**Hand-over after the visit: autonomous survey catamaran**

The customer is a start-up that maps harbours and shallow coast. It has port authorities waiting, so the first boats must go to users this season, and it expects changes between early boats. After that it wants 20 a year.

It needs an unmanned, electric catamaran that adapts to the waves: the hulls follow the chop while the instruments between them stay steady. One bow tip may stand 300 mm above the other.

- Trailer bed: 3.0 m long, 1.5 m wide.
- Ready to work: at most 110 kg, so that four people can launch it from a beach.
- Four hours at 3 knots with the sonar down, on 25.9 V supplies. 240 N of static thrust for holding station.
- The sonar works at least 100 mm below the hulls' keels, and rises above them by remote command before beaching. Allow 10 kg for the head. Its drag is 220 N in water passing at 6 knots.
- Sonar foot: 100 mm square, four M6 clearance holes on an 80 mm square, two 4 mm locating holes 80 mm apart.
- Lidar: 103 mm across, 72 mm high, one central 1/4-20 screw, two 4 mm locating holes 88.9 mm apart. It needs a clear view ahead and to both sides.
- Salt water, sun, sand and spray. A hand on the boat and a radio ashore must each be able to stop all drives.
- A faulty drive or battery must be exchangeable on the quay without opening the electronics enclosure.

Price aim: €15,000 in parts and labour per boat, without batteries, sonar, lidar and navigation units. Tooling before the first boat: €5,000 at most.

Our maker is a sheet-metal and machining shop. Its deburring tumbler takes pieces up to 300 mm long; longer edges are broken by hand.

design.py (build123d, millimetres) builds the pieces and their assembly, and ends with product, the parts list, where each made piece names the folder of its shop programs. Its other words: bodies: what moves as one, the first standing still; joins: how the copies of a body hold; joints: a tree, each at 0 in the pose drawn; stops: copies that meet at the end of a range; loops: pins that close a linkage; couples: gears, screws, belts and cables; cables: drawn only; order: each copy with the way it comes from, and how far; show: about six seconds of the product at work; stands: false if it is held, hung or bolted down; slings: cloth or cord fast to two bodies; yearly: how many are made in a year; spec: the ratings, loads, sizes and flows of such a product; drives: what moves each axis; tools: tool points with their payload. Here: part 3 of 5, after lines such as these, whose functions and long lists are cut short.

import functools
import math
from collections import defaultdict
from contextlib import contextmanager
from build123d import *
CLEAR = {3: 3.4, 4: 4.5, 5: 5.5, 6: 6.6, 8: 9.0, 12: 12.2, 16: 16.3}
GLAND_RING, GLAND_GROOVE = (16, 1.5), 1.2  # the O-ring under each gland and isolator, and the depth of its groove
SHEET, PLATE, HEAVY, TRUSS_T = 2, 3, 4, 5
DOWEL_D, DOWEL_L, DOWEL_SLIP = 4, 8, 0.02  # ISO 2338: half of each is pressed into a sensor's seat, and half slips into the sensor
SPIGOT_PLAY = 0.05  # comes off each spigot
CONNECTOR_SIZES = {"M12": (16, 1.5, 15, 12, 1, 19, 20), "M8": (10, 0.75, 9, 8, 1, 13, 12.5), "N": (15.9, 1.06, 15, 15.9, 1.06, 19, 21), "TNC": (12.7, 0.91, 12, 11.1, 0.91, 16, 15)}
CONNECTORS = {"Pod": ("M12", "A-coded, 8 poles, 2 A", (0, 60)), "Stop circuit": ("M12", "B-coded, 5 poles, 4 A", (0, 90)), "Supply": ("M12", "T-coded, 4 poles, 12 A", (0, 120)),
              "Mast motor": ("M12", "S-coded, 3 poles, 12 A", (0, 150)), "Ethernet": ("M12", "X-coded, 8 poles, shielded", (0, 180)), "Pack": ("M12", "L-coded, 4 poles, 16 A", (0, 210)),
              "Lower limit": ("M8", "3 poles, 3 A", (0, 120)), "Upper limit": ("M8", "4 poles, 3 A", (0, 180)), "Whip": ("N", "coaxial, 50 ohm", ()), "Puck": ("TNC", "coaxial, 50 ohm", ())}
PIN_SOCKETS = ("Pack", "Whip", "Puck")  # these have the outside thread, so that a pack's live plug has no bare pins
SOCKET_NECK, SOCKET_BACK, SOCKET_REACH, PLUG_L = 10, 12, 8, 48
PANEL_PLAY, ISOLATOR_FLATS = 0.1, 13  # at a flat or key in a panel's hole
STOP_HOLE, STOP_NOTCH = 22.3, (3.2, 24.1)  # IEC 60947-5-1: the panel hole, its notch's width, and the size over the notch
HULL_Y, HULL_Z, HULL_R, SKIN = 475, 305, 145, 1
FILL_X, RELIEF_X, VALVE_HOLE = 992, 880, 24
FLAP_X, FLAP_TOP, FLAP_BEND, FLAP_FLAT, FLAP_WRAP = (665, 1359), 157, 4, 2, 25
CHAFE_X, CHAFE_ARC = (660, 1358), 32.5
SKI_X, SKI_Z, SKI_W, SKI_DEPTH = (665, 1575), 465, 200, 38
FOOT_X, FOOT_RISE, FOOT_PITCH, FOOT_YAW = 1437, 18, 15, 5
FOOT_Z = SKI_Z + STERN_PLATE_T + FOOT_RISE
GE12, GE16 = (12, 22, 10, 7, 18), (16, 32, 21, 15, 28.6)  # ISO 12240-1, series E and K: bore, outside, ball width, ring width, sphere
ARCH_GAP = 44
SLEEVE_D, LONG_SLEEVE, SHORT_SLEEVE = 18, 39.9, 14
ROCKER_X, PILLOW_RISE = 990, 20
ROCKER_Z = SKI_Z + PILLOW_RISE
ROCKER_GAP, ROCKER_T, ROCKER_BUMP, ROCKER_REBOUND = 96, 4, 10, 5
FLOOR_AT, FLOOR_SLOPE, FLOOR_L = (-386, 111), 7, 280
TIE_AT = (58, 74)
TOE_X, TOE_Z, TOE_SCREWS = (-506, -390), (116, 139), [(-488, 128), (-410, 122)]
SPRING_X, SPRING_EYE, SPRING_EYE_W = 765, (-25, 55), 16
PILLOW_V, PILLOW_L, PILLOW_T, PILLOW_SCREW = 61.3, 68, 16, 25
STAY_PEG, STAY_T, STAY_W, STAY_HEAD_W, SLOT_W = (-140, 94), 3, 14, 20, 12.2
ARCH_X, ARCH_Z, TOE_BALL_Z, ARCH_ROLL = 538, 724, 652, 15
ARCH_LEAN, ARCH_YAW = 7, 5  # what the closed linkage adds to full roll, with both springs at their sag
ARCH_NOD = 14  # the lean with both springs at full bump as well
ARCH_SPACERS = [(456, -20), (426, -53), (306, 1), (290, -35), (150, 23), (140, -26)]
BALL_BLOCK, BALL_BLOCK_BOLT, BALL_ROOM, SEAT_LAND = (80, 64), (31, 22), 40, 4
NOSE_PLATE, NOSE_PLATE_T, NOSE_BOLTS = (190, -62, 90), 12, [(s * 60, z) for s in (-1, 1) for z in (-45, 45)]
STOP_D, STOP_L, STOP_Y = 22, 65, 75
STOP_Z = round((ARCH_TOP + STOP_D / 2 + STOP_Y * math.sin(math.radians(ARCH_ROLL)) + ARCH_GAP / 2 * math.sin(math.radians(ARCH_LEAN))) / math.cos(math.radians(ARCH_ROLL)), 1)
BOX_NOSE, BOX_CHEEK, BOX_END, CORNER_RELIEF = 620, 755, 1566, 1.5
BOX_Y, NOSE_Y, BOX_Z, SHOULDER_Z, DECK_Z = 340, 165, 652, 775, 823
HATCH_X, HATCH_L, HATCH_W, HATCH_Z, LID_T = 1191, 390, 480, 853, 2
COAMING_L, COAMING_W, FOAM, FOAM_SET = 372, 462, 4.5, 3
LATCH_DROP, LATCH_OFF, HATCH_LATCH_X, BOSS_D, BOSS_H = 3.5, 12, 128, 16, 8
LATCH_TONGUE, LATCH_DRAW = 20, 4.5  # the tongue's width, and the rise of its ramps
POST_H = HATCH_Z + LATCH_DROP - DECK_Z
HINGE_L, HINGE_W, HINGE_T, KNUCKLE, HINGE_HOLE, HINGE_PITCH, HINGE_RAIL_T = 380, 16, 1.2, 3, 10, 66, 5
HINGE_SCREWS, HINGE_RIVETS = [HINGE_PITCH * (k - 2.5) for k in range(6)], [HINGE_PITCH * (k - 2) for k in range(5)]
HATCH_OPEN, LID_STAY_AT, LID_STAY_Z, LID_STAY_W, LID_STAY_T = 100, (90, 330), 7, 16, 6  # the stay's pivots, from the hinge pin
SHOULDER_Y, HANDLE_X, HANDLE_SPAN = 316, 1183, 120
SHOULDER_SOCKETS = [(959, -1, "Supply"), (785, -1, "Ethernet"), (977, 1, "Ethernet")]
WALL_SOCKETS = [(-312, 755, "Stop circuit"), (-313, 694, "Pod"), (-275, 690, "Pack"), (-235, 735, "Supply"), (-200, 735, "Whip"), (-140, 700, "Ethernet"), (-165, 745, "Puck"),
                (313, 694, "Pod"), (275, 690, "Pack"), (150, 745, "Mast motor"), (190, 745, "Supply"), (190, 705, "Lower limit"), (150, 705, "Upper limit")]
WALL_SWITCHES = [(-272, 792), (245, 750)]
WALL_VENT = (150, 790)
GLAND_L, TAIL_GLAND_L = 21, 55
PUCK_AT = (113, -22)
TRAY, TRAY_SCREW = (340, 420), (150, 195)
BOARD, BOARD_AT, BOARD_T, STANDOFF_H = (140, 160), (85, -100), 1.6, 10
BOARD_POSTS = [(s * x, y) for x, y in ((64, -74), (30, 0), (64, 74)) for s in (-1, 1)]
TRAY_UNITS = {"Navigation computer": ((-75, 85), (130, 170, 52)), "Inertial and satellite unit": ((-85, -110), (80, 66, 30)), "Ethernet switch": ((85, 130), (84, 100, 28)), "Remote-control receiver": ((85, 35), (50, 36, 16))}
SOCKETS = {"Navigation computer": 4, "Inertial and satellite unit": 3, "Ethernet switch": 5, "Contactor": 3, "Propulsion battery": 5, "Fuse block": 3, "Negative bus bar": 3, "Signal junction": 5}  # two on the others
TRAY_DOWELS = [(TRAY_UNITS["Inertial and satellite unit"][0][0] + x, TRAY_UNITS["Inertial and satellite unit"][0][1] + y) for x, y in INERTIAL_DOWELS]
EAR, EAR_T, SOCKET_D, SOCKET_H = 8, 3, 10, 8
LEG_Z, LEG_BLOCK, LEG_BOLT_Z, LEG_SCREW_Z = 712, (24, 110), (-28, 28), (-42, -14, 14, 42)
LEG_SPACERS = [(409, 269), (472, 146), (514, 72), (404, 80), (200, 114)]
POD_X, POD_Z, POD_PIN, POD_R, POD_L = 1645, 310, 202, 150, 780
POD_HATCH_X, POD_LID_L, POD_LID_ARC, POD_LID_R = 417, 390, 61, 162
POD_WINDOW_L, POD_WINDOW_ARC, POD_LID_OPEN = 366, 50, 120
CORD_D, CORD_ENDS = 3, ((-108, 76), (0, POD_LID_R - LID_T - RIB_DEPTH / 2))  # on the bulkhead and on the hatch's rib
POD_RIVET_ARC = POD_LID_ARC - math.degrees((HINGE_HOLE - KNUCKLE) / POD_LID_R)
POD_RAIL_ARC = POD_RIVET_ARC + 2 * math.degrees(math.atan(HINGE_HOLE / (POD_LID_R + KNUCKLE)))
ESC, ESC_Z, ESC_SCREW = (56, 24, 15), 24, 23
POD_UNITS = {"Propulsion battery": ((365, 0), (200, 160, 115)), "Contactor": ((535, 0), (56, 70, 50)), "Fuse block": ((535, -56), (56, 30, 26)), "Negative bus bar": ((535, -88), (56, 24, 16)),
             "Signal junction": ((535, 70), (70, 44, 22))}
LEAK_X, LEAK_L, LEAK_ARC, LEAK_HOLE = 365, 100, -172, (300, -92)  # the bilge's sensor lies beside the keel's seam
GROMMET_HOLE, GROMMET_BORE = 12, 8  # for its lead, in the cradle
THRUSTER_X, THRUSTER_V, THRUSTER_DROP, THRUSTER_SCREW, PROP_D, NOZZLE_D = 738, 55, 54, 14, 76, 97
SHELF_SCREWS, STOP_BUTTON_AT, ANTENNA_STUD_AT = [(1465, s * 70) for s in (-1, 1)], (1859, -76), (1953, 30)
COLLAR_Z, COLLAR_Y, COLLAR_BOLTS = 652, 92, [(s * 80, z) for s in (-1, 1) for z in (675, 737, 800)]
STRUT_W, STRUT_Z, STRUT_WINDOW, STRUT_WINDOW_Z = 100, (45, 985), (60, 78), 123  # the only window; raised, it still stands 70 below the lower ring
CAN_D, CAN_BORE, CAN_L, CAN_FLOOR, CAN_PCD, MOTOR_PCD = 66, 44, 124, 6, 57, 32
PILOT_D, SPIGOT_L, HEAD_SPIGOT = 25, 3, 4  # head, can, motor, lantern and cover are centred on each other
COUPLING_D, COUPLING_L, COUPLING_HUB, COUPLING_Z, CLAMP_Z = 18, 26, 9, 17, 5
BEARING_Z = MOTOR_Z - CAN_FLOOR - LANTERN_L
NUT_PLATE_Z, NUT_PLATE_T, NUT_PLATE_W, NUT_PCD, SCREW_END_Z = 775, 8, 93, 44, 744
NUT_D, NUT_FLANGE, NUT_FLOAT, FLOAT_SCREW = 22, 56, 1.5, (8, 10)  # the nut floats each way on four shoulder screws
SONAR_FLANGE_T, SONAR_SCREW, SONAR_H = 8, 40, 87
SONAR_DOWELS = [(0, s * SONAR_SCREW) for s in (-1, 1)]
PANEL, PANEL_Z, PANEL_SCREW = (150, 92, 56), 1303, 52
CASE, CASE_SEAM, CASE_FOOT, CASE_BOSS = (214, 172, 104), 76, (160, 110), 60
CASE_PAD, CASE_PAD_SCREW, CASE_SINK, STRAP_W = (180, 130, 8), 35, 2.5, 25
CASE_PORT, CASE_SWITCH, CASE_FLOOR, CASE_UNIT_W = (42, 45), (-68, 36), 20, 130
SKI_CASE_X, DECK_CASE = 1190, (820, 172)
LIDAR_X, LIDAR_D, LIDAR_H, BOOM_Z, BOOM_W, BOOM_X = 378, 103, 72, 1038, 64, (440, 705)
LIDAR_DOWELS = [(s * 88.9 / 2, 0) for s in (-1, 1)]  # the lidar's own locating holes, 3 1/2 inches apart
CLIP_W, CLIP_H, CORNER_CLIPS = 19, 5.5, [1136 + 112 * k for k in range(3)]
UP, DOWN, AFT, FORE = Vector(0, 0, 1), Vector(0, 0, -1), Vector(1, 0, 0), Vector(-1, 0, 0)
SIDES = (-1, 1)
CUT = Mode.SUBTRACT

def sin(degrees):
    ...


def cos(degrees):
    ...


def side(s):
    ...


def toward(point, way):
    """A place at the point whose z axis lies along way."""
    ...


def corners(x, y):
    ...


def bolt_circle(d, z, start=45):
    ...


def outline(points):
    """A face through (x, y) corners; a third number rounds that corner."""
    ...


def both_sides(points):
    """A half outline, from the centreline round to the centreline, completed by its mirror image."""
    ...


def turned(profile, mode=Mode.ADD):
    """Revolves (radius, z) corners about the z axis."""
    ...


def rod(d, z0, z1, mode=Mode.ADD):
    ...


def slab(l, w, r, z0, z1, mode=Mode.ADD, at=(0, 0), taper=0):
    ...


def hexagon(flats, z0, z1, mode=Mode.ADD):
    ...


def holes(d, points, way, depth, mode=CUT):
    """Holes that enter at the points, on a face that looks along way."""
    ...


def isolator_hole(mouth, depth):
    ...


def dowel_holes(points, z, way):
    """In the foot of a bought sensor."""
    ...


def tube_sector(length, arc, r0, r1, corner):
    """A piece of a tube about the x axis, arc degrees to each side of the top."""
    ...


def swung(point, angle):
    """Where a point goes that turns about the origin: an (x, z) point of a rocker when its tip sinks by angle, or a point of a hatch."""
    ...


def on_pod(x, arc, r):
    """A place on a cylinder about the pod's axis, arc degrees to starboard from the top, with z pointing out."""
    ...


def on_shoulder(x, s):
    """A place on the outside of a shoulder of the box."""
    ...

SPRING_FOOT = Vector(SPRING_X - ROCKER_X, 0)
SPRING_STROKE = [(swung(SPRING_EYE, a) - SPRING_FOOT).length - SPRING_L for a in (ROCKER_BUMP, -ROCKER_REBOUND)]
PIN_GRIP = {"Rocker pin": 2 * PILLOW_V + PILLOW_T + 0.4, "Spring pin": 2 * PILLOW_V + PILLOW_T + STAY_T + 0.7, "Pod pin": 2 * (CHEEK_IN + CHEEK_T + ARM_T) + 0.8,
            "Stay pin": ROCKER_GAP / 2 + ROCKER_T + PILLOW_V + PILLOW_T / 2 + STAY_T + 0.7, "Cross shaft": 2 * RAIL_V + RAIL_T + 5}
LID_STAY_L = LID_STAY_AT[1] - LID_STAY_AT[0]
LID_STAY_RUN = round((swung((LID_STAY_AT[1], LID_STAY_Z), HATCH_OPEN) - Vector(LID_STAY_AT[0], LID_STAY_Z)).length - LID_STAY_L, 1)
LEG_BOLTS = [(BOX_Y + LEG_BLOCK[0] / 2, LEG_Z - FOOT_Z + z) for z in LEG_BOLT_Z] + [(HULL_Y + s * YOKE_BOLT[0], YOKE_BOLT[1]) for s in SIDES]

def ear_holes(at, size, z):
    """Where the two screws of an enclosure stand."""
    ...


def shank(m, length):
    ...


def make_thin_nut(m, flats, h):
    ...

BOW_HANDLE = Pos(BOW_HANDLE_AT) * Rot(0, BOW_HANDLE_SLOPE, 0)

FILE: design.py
def make_latch_wing():
    """Turned by its wings; the tongue reaches to -y, and its ramps draw the hatch down."""
    with BuildPart() as wing:
        rod(16, 2.05, 8)
        extrude(Plane.YZ * outline([(-6, 2.05), (-6, 5), (-11, 5, 2), (-11, 2), (-24, 2), (-24, -LATCH_DROP), (-8.5, -LATCH_DROP, 2), (-8.5, 2.05)]), LATCH_TONGUE / 2, both=True)
        for s in SIDES:
            extrude(Plane.XZ * outline([(1.5 * s, -LATCH_DROP), (LATCH_TONGUE / 2 * s, -LATCH_DROP), (LATCH_TONGUE / 2 * s, LATCH_DRAW - LATCH_DROP)]), 25, both=True, mode=CUT)
        extrude(Plane.XZ * outline([(-7, 3), (7, 3), (17, 10), (17, 22, 5), (7, 22, 3), (7, 8), (-7, 8), (-7, 22, 3), (-17, 22, 5), (-17, 10)]), 1.5, both=True)
        rod(8.1, 0, 9, CUT)
    return wing.part


def stay_eye(x):
    """One end of the hatch's stay."""
    holes(LID_STAY_W, [(x, 0, LID_STAY_T)], UP, LID_STAY_T, Mode.ADD)
    holes(8.05, [(x, 0, LID_STAY_T)], UP, LID_STAY_T)


def make_hatch_stay_sleeve():
    """Along x from its eye. The rod's peg runs in its slot, and latches at the slot's end; the latch is inside."""
    end = LID_STAY_L - 20
    with BuildPart() as outer:
        slab(end, LID_STAY_W, 0, 0, LID_STAY_T, at=(end / 2, 0))
        stay_eye(0)
        slab(end - 20, 10.2, 0, 1.4, LID_STAY_T - 1.4, CUT, at=(end / 2 + 10, 0))
        with BuildSketch(Plane.XY.offset(LID_STAY_T)):
            with Locations((39.5 + LID_STAY_RUN / 2, 0)):
                SlotCenterToCenter(LID_STAY_RUN + 0.9, 4.1)
        extrude(amount=-2, mode=CUT)
    return outer.part


def make_hatch_stay_rod():
    with BuildPart() as inner:
        slab(LID_STAY_L - 30, 10, 0, 1.5, LID_STAY_T - 1.5, at=(LID_STAY_L / 2 + 15, 0))
        stay_eye(LID_STAY_L)
        holes(4, [(40, 0, LID_STAY_T)], UP, 2, Mode.ADD)
    return inner.part


def make_shoulder_screw(top, head, length):
    """An 8 mm shoulder as far as top, on M6."""
    with BuildPart() as screw:
        turned([(0, top + head), (6, top + head), (6.5, top + head - 0.5), (6.5, top), (3.99, top), (3.99, 0), (3, 0), *shank(6, length)])
        hexagon(4, top + head - 3, top + head, CUT)
    return screw.part


def make_leak_sensor():
    """About the pod's axis."""
    return tube_sector(LEAK_L, 4, POD_R - SHEET - 4, POD_R - SHEET, 2)


def make_grommet():
    bore, neck, rim = GROMMET_BORE / 2, GROMMET_HOLE / 2, GROMMET_HOLE / 2 + 2
    with BuildPart() as grommet:
        turned([(bore, 2, 0.4), (rim, 2, 0.8), (rim, 0), (neck, 0), (neck, -PLATE), (rim, -PLATE), (rim, -PLATE - 2, 0.8), (bore, -PLATE - 2, 0.4)])
    return grommet.part


def make_check_cord():
    """Hangs in a bight under the shut hatch, and is taut when that stands open at POD_LID_OPEN. In y and z about the pod's axis."""
    post, rib = (Vector(*p) for p in CORD_ENDS)
    arc = (POD_RIVET_ARC + POD_RAIL_ARC) / 2
    pin = Vector(sin(arc), cos(arc)) * math.hypot(POD_LID_R + KNUCKLE, HINGE_HOLE)
    length, r, eye = (pin + swung(tuple(rib - pin), -POD_LID_OPEN) - post).length, (rib.X - post.X) / 2, 3.1 + CORD_D / 2
    low = round((post.Y + rib.Y + math.pi * r - length) / 2)
    with BuildPart() as cord:
        with BuildLine() as path:
            Line((post.X, post.Y - eye), (post.X, low))
            ThreePointArc((post.X, low), (post.X + r, low - r), (rib.X, low))
            Line((rib.X, low), (rib.X, rib.Y - eye))
        with BuildSketch(Plane((post.X, post.Y - eye, 0), z_dir=(0, 1, 0))):
            Circle(CORD_D / 2 - 0.1)
        sweep(path=path.line)
        with Locations(post, rib):
            Torus(eye, CORD_D / 2)
    return cord.part


def gland_groove():
    turned([(8, 0), (9.9, 0), (9.9, GLAND_GROOVE), (8, GLAND_GROOVE)], CUT)


def make_gland(length):
    """A long one ends in a sleeve that keeps the cable from kinking."""
    with BuildPart() as gland:
        turned([(4.8, -8), (8, -8), (8, 0), (7.5, 0), (7.5, 7), (8.6, 7), (8.6, GLAND_L, 3), (4.8, GLAND_L)])
        rod(22, 0, 2)
        hexagon(20, 2, 5)
        hexagon(20, 7, 15)
        if length > GLAND_L:
            turned([(4.8, 15), (7, 15), (7, length, 2), (4.8, length)])
        rod(9.6, -8, length, CUT)
        gland_groove()
    return gland.part


def coding(thread, keys, z0, z1, spare, mode):
    with Locations(*[Rot(0, 0, a) * Pos(thread / 2 - 2, 0, (z0 + z1) / 2) for a in keys]):
        Box(1.2 + spare, 1 + spare, abs(z1 - z0), mode=mode)


def shroud(thread, keys, root, tip):
    """The half of a connector that has the outside thread and the keys."""
    rod(thread, root, tip)
    rod(thread - 3.9, root, tip, CUT)
    if keys:
        coding(thread, keys, root, tip, 0, Mode.ADD)


def insert(thread, keys, mouth, floor):
    """The half that has the inside thread, and the keyways in its insert."""
    rod(thread, mouth, floor, CUT)
    rod(thread - 4, mouth, floor)
    if keys:
        coding(thread, keys, mouth, floor, 0.2, CUT)

def connector(duty):
    size, _, keys = CONNECTORS[duty]
    return *CONNECTOR_SIZES[size], keys


def make_socket(duty):
    """Goes in from inside the box with its lead on, and the flat of its neck keeps it from turning. About the wall's inner face, with z pointing out."""
    neck, _, across, thread, _, flats, _, keys = connector(duty)
    r, ring = neck / 2, math.ceil(neck) / 2
    with BuildPart() as body:
        turned([(0, -SOCKET_BACK), (r - 1, -SOCKET_BACK), (r - 1, -2), (ring + 3, -2), (ring + 3, 0), (ring + 1.9, 0), (ring + 1.9, -GLAND_GROOVE), (r, -GLAND_GROOVE), (r, SOCKET_NECK), (0, SOCKET_NECK)])
        hexagon(flats + 1, -6, -2)
        if duty in PIN_SOCKETS:
            shroud(thread, keys, SOCKET_NECK, SOCKET_NECK + SOCKET_REACH)
        else:
            insert(thread, keys, SOCKET_NECK, SOCKET_NECK - SOCKET_REACH)
        slab(neck, neck, 0, 0, SOCKET_NECK + SOCKET_REACH, CUT, at=(across, 0))
    return body.part


def make_plug(duty):
    """About the origin of its socket."""
    _, _, _, thread, _, _, ring, keys = connector(duty)
    r, face, end = ring / 2, SOCKET_NECK + 0.5 * (duty in PIN_SOCKETS), SHEET + PLUG_L
    with BuildPart() as body:
        turned([(0, face), (r, face, 0.8), (r, face + 14, 0.8), (0.8 * r, face + 14), (0.8 * r, end - 8), (0.55 * r, end), (0, end)])
        hexagon(0.85 * ring, end - 18, end - 10)
        if duty in PIN_SOCKETS:
            insert(thread, keys, face, SOCKET_NECK + SOCKET_REACH)
        else:
            shroud(thread, keys, face, face - SOCKET_REACH + 0.5)
    return body.part


def make_socket_nut(size):
    neck, *_, flats, _ = CONNECTOR_SIZES[size]
    return make_thin_nut(neck, flats, 2.8)


def socket_ring(size):
    """The O-ring under a socket's flange."""
    return math.ceil(CONNECTOR_SIZES[size][0]), GLAND_RING[1]


def make_vent():
    """Lets air in and out through a membrane under its cap."""
    with BuildPart() as vent:
        turned([(4, -8), (8, -8), (8, 0), (11, 0), (11, 2), (7, 2), (7, 7), (9.5, 7), (9.5, 12, 3), (0, 12), (0, 4), (4, 4)])
        hexagon(20, 2, 5)
        gland_groove()
    return vent.part


def make_isolator():
    """A sealed rotary switch with a red wing knob, and two flats on its neck that take the knob's torque behind the panel."""
    with BuildPart() as switch:
        turned([(0, 16), (11, 16), (12, 7), (15, 6), (15, 0), (8, 0), (8, -9), (6, -9), (6, -20), (0, -20)])
        slab(38, 9, 4, 9, 28)
        for s in SIDES:
            slab(4, 16, 0, -9, 0, CUT, at=(s * (ISOLATOR_FLATS / 2 + 2), 0))
        gland_groove()
    return switch.part


def make_stop_switch():
    with BuildPart() as body:
        turned([(9.2, 11), (14.75, 11, 1), (14.75, 0), (11, 0), (11, -13), (10, -13), (10, -47), (0, -47), (0, -1), (9.2, -1)])
        slab(3, STOP_NOTCH[0] - 2 * PANEL_PLAY, 0, 0.5 - PLATE, 0, at=(STOP_NOTCH[1] - STOP_HOLE / 2 - PANEL_PLAY - 1.5, 0))  # key
    return body.part


def make_stop_head():
    with BuildPart() as head:
        turned([(0, 4), (9, 4), (9, 20), (20, 20, 1.5), (20, 39, 9), (0, 39)])
    return head.part


def top_sockets(size, count):
    """Where the sockets stand on a housing's top, along its port edge."""
    l, w, h = size
    return [(l * ((k + 0.5) / count - 0.5), 9 - w / 2, h + SOCKET_H) for k in range(count)]


def make_enclosure(size, sockets=2, fins=0, screw=4, dowels=()):
    """A sealed housing with a screw ear at each end. Without sockets on top, it has four that face the ports of a case."""
    l, w, h = size
    with BuildPart() as unit:
        slab(l + 4 * EAR, min(w, 30), 4, 0, EAR_T)
        slab(l, w, 4, 0, h)
        for k in range(fins):
            slab(l + 2, 5, 0, h - 10, h, CUT, at=(0, (k - (fins - 1) / 2) * 11))
        if sockets:
            holes(SOCKET_D, top_sockets(size, sockets), UP, SOCKET_H + 1, Mode.ADD)
        for s in SIDES * (not sockets):
            holes(SOCKET_D, [(s * (l / 2 + SOCKET_H), t * CASE_PORT[0], CASE_PORT[1] - CASE_FLOOR) for t in SIDES], (s, 0, 0), SOCKET_H + 1, Mode.ADD)
        holes(CLEAR[screw], ear_holes((0, 0), size, EAR_T), UP, EAR_T)
        if dowels:
            dowel_holes(dowels, 0, DOWN)
    return unit.part


def make_pod_unit(name):
    return make_enclosure(POD_UNITS[name][1], SOCKETS[name], screw=5)


def make_case_unit(height, fins=0):
    """Leaves 38 in front of each socket for its plug."""
    return make_enclosure((2 * (CASE_BOSS - EAR), CASE_UNIT_W, height), 0, fins)


def make_port_plug():
    with BuildPart() as plug:
        turned([(0, 4), (11, 4, 1.5), (11, 0), (8, 0), (8, -8), (0, -8)])
        slab(14, 2, 0, 2, 4, CUT)
        gland_groove()
    return plug.part


def make_speed_controller():
    with BuildPart() as esc:
        slab(ESC[0], ESC[1], 4, 0, ESC[2])
        holes(CLEAR[3], [(s * ESC_SCREW, 0, ESC[2]) for s in SIDES], UP, ESC[2])
    return esc.part


THRUSTER_AXIS = Rot(0, 90, 0)


def make_thruster_body():
    """Nozzle, struts, nose and potted stator, along z, which points aft; the mounting foot lies at -x."""
    r = NOZZLE_D / 2
    with BuildPart() as body:
        turned([(r - 5, -30, 1.5), (r, -29, 1.5), (r - 1, -4, 30), (r - 6, 28), (r - 8.5, 28), (r - 9, -12, 30)])
        turned([(0, -62), (9, -60, 6), (20, -42, 20), (20, -14), (14, -14), (14, 16), (0, 16)])
        with PolarLocations(30, 4):
            with Locations((0, 0, -21)):
                Box(26, 4, 12)
        with Locations((6.5 - THRUSTER_DROP, 0, 0)):
            Box(13, 20, 44)
        holes(5, [(-THRUSTER_DROP, 0, s * THRUSTER_SCREW) for s in SIDES], FORE, 11)
    return body.part


def make_propeller():
    """The magnet bell with three blades and the tail cone."""
    with BuildPart() as rotor:
        turned([(14.3, -13.5), (20, -13.5), (20, 20, 20), (8, 48, 6), (0, 50), (0, 16.3), (14.3, 16.3)])
        for a in (0, 120, 240):
            loft([Rot(0, 0, a) * Plane.YZ.offset(r).location * Rot(0, 0, pitch) * outline([(-chord, 0), (0, -1.5), (chord, 0), (0, 1.5)]) for r, pitch, chord in ((16, 45, 12), (PROP_D / 2 - 2.5, 24, 14))])
    return rotor.part


def make_case_base(switched):
    """Long side along x, handle and latches toward -y, two M16 cable ports at each end, and a hole for an isolator or a gland. z = 0 lies under its pad."""
    l, w, _ = CASE
    low = CASE_PAD[2] + 0.5
    with BuildPart() as base:
        slab(CASE_FOOT[0] - 0.6, CASE_FOOT[1] - 0.6, 10, CASE_PAD[2] - CASE_SINK, low)
        slab(l - 12, w - 12, 16, low, CASE_SEAM)
        slab(l, w, 20, CASE_SEAM - 7, CASE_SEAM)
        for x, y in corners(50, w / 2 - 4) + corners(80, w / 2 - 4)[1::2]:  # ribs
            slab(5, 8, 0, low + 3, CASE_SEAM - 6, at=(x, y))
        extrude(Plane.XZ.offset(w / 2 - 1) * (outline([(-44, 34, 10), (44, 34, 10), (44, 73), (-44, 73)]) - outline([(-32, 47, 4), (32, 47, 4), (32, 69), (-32, 69)])), 13)  # handle, folded down
        for s in SIDES:
            slab(24, 8, 2, CASE_SEAM - 18, CASE_SEAM + 17, at=(s * 66, -w / 2 - 4.1))  # latch
            slab(24, 3, 0, CASE_SEAM - 7, CASE_SEAM - 1, at=(s * 66, -w / 2))
            slab(36, 8, 2, CASE_SEAM - 8, CASE_SEAM, at=(s * 56, w / 2 + 2))  # hinge
            holes(24, [(s * l / 2, t * CASE_PORT[0], CASE_PORT[1]) for t in SIDES], (s, 0, 0), 7, Mode.ADD)
        slab(l - 18, w - 18, 13, low + 3, CASE_SEAM, CUT)
        holes(12, [(s * CASE_BOSS, 0, CASE_FLOOR) for s in SIDES], UP, 9, Mode.ADD)
        holes(4, [(s * CASE_BOSS, 0, CASE_FLOOR) for s in SIDES], UP, 10)
        holes(16, [(l, t * CASE_PORT[0], CASE_PORT[1]) for t in SIDES], AFT, 2 * l)
        if switched:
            isolator_hole(toward((CASE_SWITCH[0], 6 - w / 2, CASE_SWITCH[1]), side(-1)), 4)
        else:
            holes(CLEAR[16], [(CASE_SWITCH[0], 6 - w / 2, CASE_SWITCH[1])], side(-1), 4)
    return base.part


def make_case_lid():
    l, w, h = CASE
    with BuildPart() as lid:
        slab(l - 8, w - 8, 18, CASE_SEAM, h - 3)
        chamfer(lid.edges().group_by(Axis.Z)[-1], 6)
        slab(l, w, 20, CASE_SEAM, CASE_SEAM + 7)
        for s in SIDES:
            slab(14, w - 26, 4, h - 4, h, at=(s * 66, 0))  # stacking ribs
        slab(l - 18, w - 18, 13, CASE_SEAM, h - 7, CUT)
    return lid.part


def make_case_strap():
    """Webbing round the case and through the pad."""
    x, top = CASE[0] / 2 + 0.1, CASE[2]

    def loop(e):
        return outline(both_sides([(0, CASE_SINK - e), (CASE_PAD[0] / 2 + 2 + e / 2, CASE_SINK - e), (x + e, 12 - e / 2, 6 + e), (x + e, top - 10 + e / 2, 6 + e), (x - 12 + e / 2, top + e, 6 + e), (0, top + e)]))

    with BuildPart() as strap:
        extrude(Plane.XZ * (loop(1.5) - loop(0)), STRAP_W / 2, both=True)
    return strap.part


def make_strap_buckle():
    top = CASE[2] + 1.5
    with BuildPart() as buckle:
        extrude(Plane.XZ * outline([(-45, top), (25, top), (18, top + 11, 5), (-25, top + 13, 10)]), STRAP_W / 2 + 4, both=True)
    return buckle.part


def make_cable_clip():
    """A bonded base with a tie round the cable, which runs along x."""
    with BuildPart() as clip:
        slab(CLIP_W, CLIP_W, 2, 0, 1.5)
        holes(9, [(2, 0, CLIP_H)], AFT, 4, Mode.ADD)
        holes(6.2, [(2, 0, CLIP_H)], AFT, 4)
    return clip.part


def make_lidar_base():
    with BuildPart() as base:
        turned([(0, 0), (LIDAR_D / 2, 0, 2), (LIDAR_D / 2, 18), (0, 18)])
        holes(6.35, [(0, 0, 0)], DOWN, 8)
        dowel_holes(LIDAR_DOWELS, 0, DOWN)
        holes(12, [(LIDAR_D / 2 + 14, 0, 9)], AFT, 16, Mode.ADD)
    return base.part


def make_lidar_window():
    with BuildPart() as band:
        rod(LIDAR_D - 1, 18, LIDAR_H - 16)
    return band.part


def make_lidar_cap():
    with BuildPart() as cap:
        turned([(0, LIDAR_H - 16), (LIDAR_D / 2, LIDAR_H - 16), (LIDAR_D / 2, LIDAR_H, 4), (0, LIDAR_H)])
    return cap.part


def make_puck():
    with BuildPart() as puck:
        turned([(0, 0), (29, 0), (29, 12, 4), (18, 18, 10), (0, 18)])
        holes(8, [(38, 0, 6)], AFT, 12, Mode.ADD)
    return puck.part


def make_whip():
    with BuildPart() as whip:
        turned([(0, 160), (9.5, 160, 3), (9.5, 16), (11.5, 14), (11.5, 0), (8, 0), (8, -22), (6, -22), (6, -40), (0, -40)])
    return whip.part


def make_case_whip():
    """A rubber antenna on an elbow, in a case's cable port."""
    with BuildPart() as whip:
        turned([(0, 20), (7, 20, 3), (7, 4), (11, 3), (11, 0), (8, 0), (8, -8), (0, -8)])
        gland_groove()
        with Locations(Pos(0, 0, 12) * Rot(0, 58, 0)):
            Cone(5.5, 3, 120, align=(Align.CENTER, Align.CENTER, Align.MIN))
    return whip.part


def make_light_post():
    with BuildPart() as post:
        turned([(0, 68), (31, 68), (31, 62), (12, 56), (11, 42), (7, 40), (7, 34), (12, 32), (12, 0), (4, 0), *shank(8, 7)])
    return post.part


def make_light_lens():
    with BuildPart() as lens:
        rod(60, 68, 86)
    return lens.part


def make_light_cap():
    with BuildPart() as cap:
        turned([(0, 86), (31, 86), (31, 93, 3), (0, 95)])
    return cap.part


def make_panel_antenna():
    """Its back lies on z = 0, and its length runs along x."""
    with BuildPart() as panel:
        slab(*PANEL[:2], 36, 0, PANEL[2])
        fillet(panel.edges().group_by(Axis.Z)[-1], 22)
        slab(22, 2 * PANEL_SCREW + 14, 5, 0, EAR_T)
        holes(CLEAR[3], [(0, s * PANEL_SCREW, EAR_T) for s in SIDES], UP, EAR_T)
    return panel.part


def make_proximity_switch():
    with BuildPart() as switch:
        turned([(0, 24), (4, 24), (7, 20), (7, 0), (4, 0), (4, -2.8), (0, -2.8)])
    return switch.part


def make_gear_motor():
    """The gearbox's face lies on z = 0 and the motor stands above it."""
    pilot = (PILOT_D - SPIGOT_PLAY) / 2
    with BuildPart() as motor:
        turned([(4.1, -2.5), (pilot - 0.3, -2.5), (pilot, -2.2), (pilot, 0), (21, 0), (21, 41.5), (20.5, 42), (20.9, 43), (20.9, 108.5, 1.2), (6.5, 108.5), (6.5, 110.5), (0, 110.5), (0, 8), (4.1, 8)])
        holes(4, bolt_circle(MOTOR_PCD, 0), DOWN, 8)
        for s in SIDES:
            slab(0.5, 3.8, 0, 108, 114, at=(s * 13.8, 0))
    return motor.part


def make_motor_shaft():
    with BuildPart() as shaft:
        rod(8, -22, 7.9)
        slab(8, 8, 0, -22, -6, CUT, at=(7, 0))
    return shaft.part


def make_coupling():
    """Two clamp hubs with a bellows between them."""
    r, upper = COUPLING_D / 2, COUPLING_L - COUPLING_HUB
    with BuildPart() as coupling:
        turned([(3, 0), (r, 0), (r, COUPLING_L), (4, COUPLING_L), (4, upper), (5.5, upper), (5.5, COUPLING_HUB), (3, COUPLING_HUB)])
        for z in (COUPLING_HUB + 0.5 + 2 * k for k in range(4)):
            turned([(6.5, z), (r, z), (r, z + 1), (6.5, z + 1)], CUT)
        for z in (CLAMP_Z, COUPLING_L - CLAMP_Z):
            holes(4.5, [(r, 0, z)], AFT, 2)
    return coupling.part


def make_lead_screw():
    """Tr12 x 3. Its end has a plain land 15 long for the seal, a seat for a 608 bearing, M8 for the nut, and a 6 mm journal that the nut passes over. About the shoulder."""
    with BuildPart() as screw:
        turned([(0, 28), (3, 28), (3, 17), (4, 17), (4, 0), (6, 0), (6, SCREW_END_Z - BEARING_Z + 1.5), (4.5, SCREW_END_Z - BEARING_Z), (0, SCREW_END_Z - BEARING_Z)])
    return screw.part


def make_lead_nut():
    with BuildPart() as nut:
        turned([(6.05, 8), (NUT_FLANGE / 2, 8), (NUT_FLANGE / 2, 0), (NUT_D / 2, 0), (NUT_D / 2, -20), (6.05, -20)])
        holes(6, bolt_circle(NUT_PCD, 8), UP, 8)
    return nut.part


def make_sonar():
    """A multibeam head: the curved receiver lies across, the projector along the keel. About its top face."""
    h = SONAR_H
    with BuildPart() as sonar:
        slab(STRUT_W, STRUT_W, 6, -6, 0)
        extrude(Plane.YZ * outline([(-110, -6), (-110, -40, 10), (-50, -h, 60), (50, -h, 60), (110, -40, 10), (110, -6)]), 30, both=True)
        extrude(Plane.XZ * outline([(0, -6), (0, 14 - h), (150, 14 - h, 30), (150, -6, 10)]), 27, both=True)
        holes(14, [(0, 0, 16)], UP, 17, Mode.ADD)
        holes(CLEAR[6], corners(SONAR_SCREW, SONAR_SCREW), UP, 6)
        dowel_holes(SONAR_DOWELS, 0, UP)
    return sonar.part


# ---------------------------------------------------------------- where each copy goes, in the order of assembly

places, bodies, order = defaultdict(list), defaultdict(list, frame=[]), []
joins, joints, stops, loops, slings, drives, benches = [], [], [], [], [], [], [order]
HERE = Location()
# Screws in tapped holes and clinch nuts go in with medium thread locker, which also parts the stainless steel from the aluminium.


def copy(piece, body, place):
    places[piece].append(place)
    bodies[body].append(name := f"{piece}-{len(places[piece])}")
    return name


def spot(place, point=(0, 0, 0)):
    return [round(v, 3) for v in (place * Pos(point)).position]


def way_of(place, way=UP):
    return [round(v, 6) + 0 for v in (place * Pos(way)).position - place.position]


def step(names, way=None, travel=60, **more):
    benches[-1].append({"put": list(names), **({"from": [round(v, 6) + 0 for v in way], "travel": travel} if way is not None else {}), **more})


def put(piece, body, place, way=None, travel=60, **more):
    step([name := copy(piece, body, place)], way, travel, **more)
    return name


def fasten(piece, body, frame, points, way, travel=None):
    """Screws, nuts or fittings that come in along their own axes, onto a face of frame that looks along way."""
    names = [copy(piece, body, frame * toward(p, way)) for p in points]
    step(names, way_of(frame, way), travel or 12 + (int(piece.rpartition("x")[2]) if piece[-1].isdigit() and "x" in piece.split()[-1] else 15))
    return names


def seal_in(piece, body, frame, points, way, travel=None):
    """Glands, vents, plugs or isolators, each on its O-ring."""
    fasten("Gland seal", body, frame, [Vector(p) + way * GLAND_GROOVE / 2 for p in points], way)
    fasten(piece, body, frame, points, way, travel)


def join(names, other, how):
    joins.extend([name, other, how] for name in ([names] if isinstance(names, str) else names))


def fit_dowels(on, body, frame, points, way):
    """Pressed into a sensor's seat until half of each stands out. The round pin places the sensor; the diamond pin, with its lands square to the line between them, only sets its heading."""
    first, second = (Vector(p) - way * DOWEL_L / 2 for p in points)
    pins = [copy(piece, body, frame * Plane(at, x_dir=second - first, z_dir=way).location) for piece, at in (("Dowel pin 4x8", first), ("Diamond pin", second))]
    step(pins, way_of(frame, way), 20)
    join(pins, on, "press")


@contextmanager
def aside(name, way, travel, **more):
    """What is built on a bench of its own, and then goes in as one."""
    benches.append([])
    yield
    steps = benches.pop()
    benches[-1].append({"group": name, "steps": steps})
    step(["@" + name], way, travel, **more)


def joint(name, kind, on, moves, place, axis, span=None, **more):
    joints.append({"name": name, "type": kind, "on": on, "moves": moves, "at": spot(place), "axis": way_of(place, axis), **({"range": span} if span else {}), **more})


def stop(name, at, a, b):
    stops.append({"joint": name, "at": at, "between": [a, b]})


def upright(x, y, z):
    """For a plate whose outline is drawn in x and z; its thickness runs to port."""
    return Pos(x, y, z) * Rot(90, 0, 0)


def athwart(x, y, z):
    """For a plate whose outline is drawn in y and z; its thickness runs aft."""
    return Plane.YZ.shift_origin((0, y, z)).offset(x).location


def fit_latch(name, on, place, way):
    stud, wing = copy("Latch stud", on, place), copy("Latch wing", name, place)
    step([stud, wing], way, 20)
    joint(name, "hinge", on, name, place, UP, holds_by=[stud, wing])


def case_port(frame, end, hand):
    """The mouth of a case's cable port, with z pointing out."""
    return frame * toward((end * CASE[0] / 2, hand * CASE_PORT[0], CASE_PORT[1]), (end, 0, 0))


def fit_case(name, body, frame, content, cabled, switch="Isolator", whip=None):
    """A pad, a case with what it holds, and the strap round both. Each lead stays with its case, and unplugs at the box."""
    up = way_of(frame)
    put("Case pad", body, frame, up, 20)
    fasten("Sunk screw M5x12", body, frame, [(0, s * CASE_PAD_SCREW, CASE_PAD[2] - CASE_SINK) for s in SIDES], UP)
    with aside(name, None, 0, path=[way_of(frame, UP * 5), way_of(frame, (0, -150, 30))] if up[2] < 1 else [[0, 0, 60]]):
        put("Case base" if switch == "Isolator" else "Computer case base", body, frame)
        for port in corners(1, 1):
            seal_in("Gland" if port in cabled else "Case whip" if port == whip else "Port plug", body, case_port(frame, *port), [(0, 0, 0)], UP)
        seal_in(switch, body, frame, [(CASE_SWITCH[0], 6 - CASE[1] / 2, CASE_SWITCH[1])], side(-1), 40)
        fasten("Gland nut", body, frame, [(CASE_SWITCH[0], 9 - CASE[1] / 2, CASE_SWITCH[1])], side(1))
        put(content, body, frame * Pos(0, 0, CASE_FLOOR) * Rot(0, 0, 180), up, 90)
        fasten("Cap screw M4x12", body, frame, [(s * CASE_BOSS, 0, CASE_FLOOR + EAR_T) for s in SIDES], UP, 70)
        lid = put("Case lid", body, frame, up, 30)
    join(lid, put("Case strap", body, frame, in_place="threaded"), "tie")
    put("Strap buckle", body, frame, up, 20)


def fit_sockets(mouths, path):
    """Bulkhead sockets go in through the hatch, each on its O-ring; their nuts and plugs go on outside. A mouth lies on the outer face, and comes with its duty."""
    sizes = [(mouth, CONNECTORS[duty][0]) for mouth, duty in mouths]
    step([copy("Gland seal" if socket_ring(size) == GLAND_RING else f"{size} socket seal", "frame", mouth * Pos(0, 0, -SHEET - GLAND_GROOVE / 2)) for mouth, size in sizes], path=path)
    step([copy(f"{duty} socket", "frame", mouth * Pos(0, 0, -SHEET)) for mouth, duty in mouths], path=path)
    step([copy("Gland nut" if size == "M12" else f"{size} socket nut", "frame", mouth) for mouth, size in sizes], way_of(mouths[0][0]), 20)
    step([copy(f"{duty} plug", "frame", mouth * Pos(0, 0, -SHEET)) for mouth, duty in mouths], way_of(mouths[0][0]), 20)


def on_wall(k):
    """A place on the outside of the box's rear wall."""
    return toward((BOX_END, *(WALL_SOCKETS + WALL_SWITCHES)[k][:2]), AFT)


HATCH_PIN = Pos(HATCH_X, -HATCH_W / 2 - KNUCKLE, DECK_Z + HINGE_RAIL_T + KNUCKLE)
LID_STAY = HATCH_PIN * Plane((-HATCH_L / 2 - BOSS_H, LID_STAY_AT[0], LID_STAY_Z), x_dir=side(1), z_dir=FORE).location


def fit_box():
    pan = put("Box pan", "frame", Pos(0, 0, BOX_Z))
    floor = Pos(HATCH_X, 0, BOX_Z + SHEET)
    join(fasten("Weld boss", "frame", floor, corners(*TRAY_SCREW), UP, 200), pan, "weld")
    join(fasten("Blind nut M6", "frame", HERE, [(BOX_NOSE + SHEET, y, ARCH_Z + z) for y, z in NOSE_BOLTS], AFT), pan, "press")
    join(fasten("Nose cup", "frame", HERE, [(BOX_NOSE + SHEET, 0, ARCH_Z)], AFT), pan, "weld")  # the cup and the doublers are welded all round, and seal the holes behind them
    with aside("wall doubler", UP, 180):
        doubler = put("Wall doubler", "frame", athwart(BOX_END - SHEET - HEAVY, 0, (BOX_Z + DECK_Z) / 2))
        join(fasten("Blind nut M6", "frame", HERE, [(BOX_END - SHEET - HEAVY, y, z) for y, z in COLLAR_BOLTS], FORE), doubler, "press")
    join(doubler, pan, "weld")
    for s in SIDES:
        wall = Pos(FOOT_X, s * (BOX_Y - SHEET - HEAVY), LEG_Z)
        with aside(f"doubler {s + 2}", UP, 180):
            doubler = put("Leg doubler", "frame", wall * upright(0, (s + 1) * HEAVY / 2, 0))
            join(fasten("Blind nut M6", "frame", wall, [(0, 0, z) for z in LEG_SCREW_Z], side(-s)), doubler, "press")
        join(doubler, pan, "weld")
    with aside("deck", UP, 80):
        deck = put("Box deck", "frame", Pos(0, 0, DECK_Z - SHEET))
        join(fasten("Blind nut M5", "frame", HERE, [(DECK_CASE[0], s * DECK_CASE[1] + t * CASE_PAD_SCREW, DECK_Z - SHEET) for s in SIDES for t in SIDES], DOWN), deck, "press")
        for s in SIDES:
            join(fasten("Blind nut M6", "frame", on_shoulder(HANDLE_X, s), [(t * HANDLE_SPAN / 2, 0, -SHEET) for t in SIDES], DOWN), deck, "press")
        join(halves := [put("Coaming half", "frame", Pos(HATCH_X, 0, DECK_Z) * Rot(0, 0, a), UP) for a in (0, 180)], deck, "weld")
        join(*halves, "weld")
        join(put("Hinge rail", "frame", Pos(HATCH_X, -HATCH_W / 2 - KNUCKLE - HINGE_HOLE, DECK_Z + HINGE_RAIL_T), UP), deck, "weld")
        posts = [(HATCH_X + s * HATCH_LATCH_X, HATCH_W / 2 + LATCH_OFF) for s in SIDES] + SHELF_SCREWS
        join(fasten("Deck post", "frame", Pos(0, 0, DECK_Z), posts, UP), deck, "weld")
        join(put("Stay lug", "frame", LID_STAY * Rot(180, 0, 0), UP), deck, "weld")
        join(risers := [put("Boom post half", "frame", Pos((BOX_NOSE + BOOM_X[1]) / 2, 0, DECK_Z) * Rot(0, 0, a), UP) for a in (0, 180)], deck, "weld")
        join(*risers, "weld")
        join(risers, put("Lidar boom", "frame", Pos(LIDAR_X, 0, BOOM_Z - HEAVY), UP), "weld")
    join(deck, pan, "weld")  # TIG, all round

    wall = Pos(BOX_END, 0, 0)
    seal_in("Isolator", "frame", wall, [(0, y, z) for y, z in WALL_SWITCHES], AFT, 30)
    seal_in("Vent", "frame", wall, [(0, *WALL_VENT)], AFT)
    for s in SIDES:
        path = [[-30, 0, 0], [HATCH_X - BOX_END, -150 * s, 0], [0, 0, 220]]
        step([copy("Gland nut", "frame", wall * toward((-SHEET, y, z), FORE)) for y, z in (*WALL_SWITCHES, WALL_VENT) if s * y > 0], path=path)
        fit_sockets([(on_wall(k), duty) for k, (y, _, duty) in enumerate(WALL_SOCKETS) if s * y > 0], path)
    for x, s, duty in SHOULDER_SOCKETS:
        fit_sockets([(on_shoulder(x, s), duty)], [[0, -20 * s, -20], [HATCH_X - x, -150 * s, 0], [0, 0, 120]])
    for s in SIDES:
        handle = on_shoulder(HANDLE_X, s)
        put("Pull handle", "frame", handle, way_of(handle))
        fasten("Button screw M6x16", "frame", handle, [(t * HANDLE_SPAN / 2, 0, 8) for t in SIDES], UP)
        put("Leg block", "frame", athwart(FOOT_X, s * (BOX_Y + LEG_BLOCK[0] / 2), LEG_Z), side(s))
        fasten("Cap screw M6x35", "frame", HERE, [(FOOT_X, s * (BOX_Y + LEG_BLOCK[0]), LEG_Z + z) for z in LEG_SCREW_Z], side(s))

    tray_at = floor * Pos(0, 0, BOSS_H)
    with aside("tray", UP, 220):
        tray = put("Equipment tray", "frame", tray_at)
        feet = [(BOARD_AT[0] + x, BOARD_AT[1] + y) for x, y in BOARD_POSTS]
        join(names := [copy("Standoff", "frame", tray_at * Pos(x, y, 0)) for x, y in feet], tray, "press")
        step(names, DOWN, 20)
        fit_dowels(tray, "frame", tray_at * Pos(0, 0, HEAVY), TRAY_DOWELS, UP)
        put("Control board", "frame", tray_at * Pos(*BOARD_AT, STANDOFF_H), UP)
        fasten("Cap screw M3x6", "frame", tray_at * Pos(0, 0, STANDOFF_H + BOARD_T), feet, UP)
        for piece, (at, size) in TRAY_UNITS.items():
            put(piece, "frame", tray_at * Pos(*at, HEAVY), UP)
            fasten("Cap screw M4x8", "frame", tray_at, ear_holes(at, size, HEAVY + EAR_T), UP)
    fasten("Button screw M6x10", "frame", tray_at * Pos(0, 0, HEAVY), corners(*TRAY_SCREW), UP)

    pin = HATCH_PIN * Rot(0, 0, 180)
    with aside("box hatch", UP, 40):
        hatch = put("Box hatch", "box hatch", Pos(HATCH_X, 0, HATCH_Z - LID_T))
        join(fasten("Weld boss", "box hatch", LID_STAY, [(LID_STAY_L, 0, -BOSS_H)], UP), hatch, "weld")
        join(put("Box gasket", "box hatch", Pos(HATCH_X, 0, HATCH_Z - LID_T - FOAM), DOWN), hatch, "glue")
        fit_hinge("frame", "box hatch", pin, pin * Rot(-90, 0, 0))
        join(put("Satellite puck", "box hatch", Pos(HATCH_X + PUCK_AT[0], PUCK_AT[1], HATCH_Z), UP), hatch, "glue")
    fasten("Button screw M3x5", "frame", pin, [(x, HINGE_HOLE, HINGE_T - KNUCKLE) for x in HINGE_SCREWS], UP)
    latches = [f"box latch {k}" for k in (1, 2)]
    for name, post in zip(latches, posts):
        fit_latch(name, "frame", Pos(*post, DECK_Z + POST_H), UP)
    link = LID_STAY * Pos(0, 0, 0.1)
    step(stay := [copy("Hatch stay sleeve", "hatch stay", link), copy("Hatch stay rod", "hatch stay rod", link)], UP, 30)
    for body, x in (("frame", 0), ("box hatch", LID_STAY_L)):
        fasten("Shoulder screw", body, LID_STAY, [(x, 0, 0)], UP)
    joint("box hatch", "hinge", "frame", "box hatch", pin, FORE, [0, HATCH_OPEN], after=dict.fromkeys(latches, 180), holds_by="hand")  # fully open, the stay latches
    joint("hatch stay", "hinge", "frame", "hatch stay", link * Pos(0, 0, LID_STAY_T / 2), UP)
    joint("hatch stay rod", "slide", "hatch stay", "hatch stay rod", link * Pos(LID_STAY_L / 2, 0, LID_STAY_T / 2), AFT, [-0.5, LID_STAY_RUN])
    loops.append({"between": ["hatch stay rod", "box hatch"], "at": spot(link, (LID_STAY_L, 0, LID_STAY_T / 2)), "axis": [1, 0, 0]})
    stop("box hatch", HATCH_OPEN, *stay)


def fit_hinge(on, lid, fixed, moving):
    step([copy("Hinge fixed leaf", on, fixed), copy("Hinge moving leaf", lid, moving)], way_of(moving), 20)
    fasten("Rivet", lid, moving, [(x, -HINGE_HOLE, HINGE_T - KNUCKLE) for x in HINGE_RIVETS], UP)


def bolt_truss(body, x, z, nodes):
    """Bolts from aft through both plates of an arch, with their nuts in front."""
    reach = ARCH_GAP / 2 + TRUSS_T
    fasten("Button screw M6x65", body, HERE, [(x + reach, y, z + h) for y, h in nodes], AFT)
    fasten("Lock nut M6", body, HERE, [(x - reach, y, z + h) for y, h in nodes], FORE)


def mirrored(nodes):
    return [(s * y, z) for s in SIDES for y, z in nodes]


def fit_arches():
    put("Stern arch plate", "frame", athwart(FOOT_X - ARCH_GAP / 2 - TRUSS_T, 0, FOOT_Z), DOWN, 160)
    fasten("Truss spacer", "frame", Pos(FOOT_X - ARCH_GAP / 2, 0, FOOT_Z), [(0, y, z) for y, z in mirrored(LEG_SPACERS)], AFT)
    step([copy("Foot yoke", "frame", athwart(FOOT_X, s * HULL_Y, FOOT_Z)) for s in SIDES], AFT)
    put("Stern arch plate", "frame", athwart(FOOT_X + ARCH_GAP / 2, 0, FOOT_Z), DOWN, 160)
    bolt_truss("frame", FOOT_X, FOOT_Z, mirrored(LEG_SPACERS + LEG_BOLTS))

    ball, face = athwart(ARCH_X, 0, ARCH_Z), BOX_NOSE - NOSE_PLATE_T
    with aside("nose", FORE, 60):
        put("Nose plate", "frame", athwart(face, 0, ARCH_Z))
        put("Stub pin", "frame", ball, FORE)
        fasten("Washer M12", "frame", HERE, [(BOX_NOSE, 0, ARCH_Z)], AFT)
        fasten("Lock nut M12", "frame", HERE, [(BOX_NOSE + 2.5, 0, ARCH_Z)], AFT)  # tightened to 20 N m
    fasten("Button screw M6x20", "frame", HERE, [(face, y, ARCH_Z + z) for y, z in NOSE_BOLTS], FORE)
    with aside("front arch", FORE, 90):
        block = put("Ball block", "arch", ball)
        step([seat := copy("Centre bearing ring", "arch", ball), copy("Centre bearing ball", "frame", ball)], AFT, 40)
        join(seat, block, "press")
        put("Centre retaining ring", "arch", ball * Pos(0, 0, GE16[3] / 2), AFT, 30)
        put("Front arch plate", "arch", athwart(ARCH_X - ARCH_GAP / 2 - TRUSS_T, 0, ARCH_Z), FORE)
        fasten("Truss spacer", "arch", Pos(ARCH_X - ARCH_GAP / 2, 0, ARCH_Z), [(0, y, z) for y, z in mirrored(ARCH_SPACERS)], AFT)
        plate = put("Front arch plate", "arch", athwart(ARCH_X + ARCH_GAP / 2, 0, ARCH_Z), AFT)
        bolt_truss("arch", ARCH_X, ARCH_Z, mirrored(ARCH_SPACERS) + corners(*BALL_BLOCK_BOLT))
    fasten("Short sleeve", "frame", HERE, [(ARCH_X - GE16[2] / 2, 0, ARCH_Z)], FORE, 40)
    fasten("Lock nut M12", "frame", HERE, [(ARCH_X - GE16[2] / 2 - SHORT_SLEEVE, 0, ARCH_Z)], FORE)  # tightened to 20 N m
    rollers = fasten("Roll stop", "frame", HERE, [(face, s * STOP_Y, ARCH_Z + STOP_Z) for s in SIDES], FORE)
    fasten("Cap screw M8x75", "frame", HERE, [(face - STOP_L, s * STOP_Y, ARCH_Z + STOP_Z) for s in SIDES], FORE)
    joint("arch", "ball", "frame", "arch", Pos(ARCH_X, 0, ARCH_Z), AFT, {"turn": [-ARCH_ROLL, ARCH_ROLL], "tilt": [-ARCH_YAW, ARCH_YAW], "lean": [-ARCH_NOD, ARCH_NOD]})
    for s, roller in zip(SIDES, rollers):
        stop("arch.turn", s * ARCH_ROLL, plate, roller)


def fit_pin(piece, body, frame, x, z, v=None, way=UP):
    """A pin from port, and a clip on each end; its grip starts at v, or is centred."""
    v = -PIN_GRIP[piece] / 2 if v is None else v
    pin = put(piece, body, frame * toward((x, v, z), side(1)), side(-1), PIN_GRIP[piece] + 20)
    step([copy("E-clip", body, frame * upright(x, y, z) * Rot(0, 0, -90)) for y in (v - 0.05, v + PIN_GRIP[piece] + 1.15)], way, 25)
    return pin

def fit_tube(s, name, hull):
    axis, word = Pos(0, s * HULL_Y, HULL_Z), name.capitalize()
    with aside(f"{name} tube", FORE, 720):
        inner = put(f"{word} inner skin", hull, axis)
        for piece, x in (("Fill valve", FILL_X), ("Relief valve", RELIEF_X)):
            fasten(piece, hull, axis, [(x, -s * HULL_R, 0)], side(-s), 35)
            fasten("Valve nut", hull, axis, [(x, -s * (HULL_R - SKIN - 0.6), 0)], side(s), 35)
        outer = put(f"{word} outer skin", hull, axis, side(s))
        join([inner, outer], tape := put("Seam tape", hull, axis, in_place="wound"), "weld")  # by hot air, face to face
        for t, skin in ((s, outer), (-s, inner)):
            join(put("Chafe strip", hull, axis * on_pod(sum(CHAFE_X) / 2, t * CHAFE_ARC, 0), (0, t * sin(CHAFE_ARC), cos(CHAFE_ARC))), skin, "glue")
            join(put("Flap", hull, axis * Pos(sum(FLAP_X) / 2, 0, 0) * Rot(0, 0, 90 - 90 * t), (0, t * cos(45), sin(45))), skin, "glue")
        step([patch := copy("Bow patch", hull, axis), copy("Bow grip", hull, axis * BOW_HANDLE * Pos(0, 0, 26))], UP)
        join(patch, tape, "glue")


def fit_rocker(name, at):
    """The rocker is welded in a jig; the spring hangs from the bar in it."""
    rocker, hinge = f"{name} rocker", at * Pos(ROCKER_X, 0, ROCKER_Z)
    slope = math.degrees(math.atan2(SPRING_EYE[1], SPRING_EYE[0] - SPRING_FOOT.X))
    foot, eye = (hinge * Pos(x, 0, z) * Rot(0, 90 - slope, 0) for x, z in ((SPRING_FOOT.X, 0), SPRING_EYE))
    outside, toe = ROCKER_GAP / 2 + ROCKER_T, at * Pos(ARCH_X, 0, TOE_BALL_Z)
    with aside(rocker, UP, 120):
        floor = put("Rocker floor", rocker, hinge * Pos(FLOOR_AT[0], 0, FLOOR_AT[1]) * Rot(0, FLOOR_SLOPE, 0))
        join(plates := [put("Rocker side", rocker, hinge * upright(0, s * (outside - ROCKER_T / 2) + ROCKER_T / 2, 0), side(s)) for s in SIDES], floor, "weld")
        for s, plate in zip(SIDES, plates):
            join(fasten("Short bush", rocker, hinge, [(0, s * ROCKER_GAP / 2, 0)], side(-s)), plate, "press")
        put("Toe block", rocker, hinge * Pos(ARCH_X - ROCKER_X, 0, TOE_Z[1]), UP)
        put("Rocker tie", rocker, hinge * upright(TIE_AT[0], ROCKER_GAP / 2, TIE_AT[1]), UP)
        with aside(f"{name} spring", DOWN, 90):
            step([copy("Spring can", f"{name} spring", foot), copy("Spring damper", f"{name} damper", eye)])
            put("Spring bar", rocker, hinge * upright(SPRING_EYE[0], ROCKER_GAP / 2, SPRING_EYE[1]), side(1), 70)
            for s in SIDES:
                fasten("Long sleeve", rocker, hinge, [(SPRING_EYE[0], s * (ROCKER_GAP / 2 - LONG_SLEEVE), SPRING_EYE[1])], side(s), 50)
        for s in SIDES:
            fasten("Button screw M5x16", rocker, hinge, [(x, s * outside, z) for x, z in TOE_SCREWS], side(s))
            fasten("Button screw M6x16", rocker, hinge, [(x, s * outside, z) for x, z in (TIE_AT, SPRING_EYE)], side(s))
        with aside(f"{name} rod end", UP, 40):
            step([copy("Rod end", rocker, toe), copy("Rod end ball", "arch", toe * Rot(0, 90, 0))])
            put("Jam nut", rocker, hinge * Pos(ARCH_X - ROCKER_X, 0, TOE_Z[1]), DOWN, 40)
        for way in (FORE, AFT):
            fasten("Cone spacer", "arch", toe, [(0, 0, 0)], way)
    step([copy("Spring sleeve", f"{name} hull", hinge * toward((SPRING_FOOT.X, s * (SPRING_EYE_W / 2 + 0.1), 0), side(s))) for s in SIDES], FORE)
    cheek = PILLOW_V + PILLOW_T / 2
    fit_pin("Rocker pin", f"{name} hull", at, ROCKER_X, ROCKER_Z)
    peg = Vector(*STAY_PEG) - SPRING_FOOT
    lean = math.degrees(math.atan2(peg.Y, peg.X))
    stay = put("Stay", f"{name} stay", hinge * upright(SPRING_FOOT.X, -cheek - 0.2, 0) * Rot(0, 0, lean), side(-1))
    fit_pin("Spring pin", f"{name} hull", at, SPRING_X, ROCKER_Z, -cheek - STAY_T - 0.4)
    put("Stay sleeve", rocker, hinge * toward((STAY_PEG[0], -outside, STAY_PEG[1]), side(-1)), UP, 40)
    bolt = fit_pin("Stay pin", rocker, hinge, *STAY_PEG, -cheek - STAY_T - 0.4)

    joint(rocker, "hinge", f"{name} hull", rocker, hinge, side(-1), [-ROCKER_REBOUND, ROCKER_BUMP], holds_by="load")  # it rides on its air spring: 360 N at sag, and about 830 N at 6.5 degrees of bump with the sonar's drag
    joint(f"{name} spring", "hinge", f"{name} hull", f"{name} spring", foot, side(1))
    joint(f"{name} damper", "slide", f"{name} spring", f"{name} damper", foot, UP, [round(SPRING_STROKE[0] - 1), round(SPRING_STROKE[1] + 0.3, 1)])
    joint(f"{name} stay", "hinge", f"{name} hull", f"{name} stay", foot, side(1))
    loops.append({"between": [f"{name} damper", rocker], "at": spot(eye), "axis": [0, 1, 0]})
    loops.append({"between": [f"{name} stay", rocker], "type": "slot", "at": spot(hinge, (STAY_PEG[0], -cheek - 1.7, STAY_PEG[1])), "axis": [0, 1, 0], "along": [cos(lean), 0, sin(lean)]})
    loops.append({"between": [rocker, "arch"], "type": "ball", "at": spot(toe), "axis": [1, 0, 0]})
    for angle in (-ROCKER_REBOUND, ROCKER_BUMP):
        stop(rocker, angle, stay, bolt)


def ski_case(s):
    return Pos(SKI_CASE_X, s * HULL_Y, SKI_Z) * Rot(0, 0, 90)
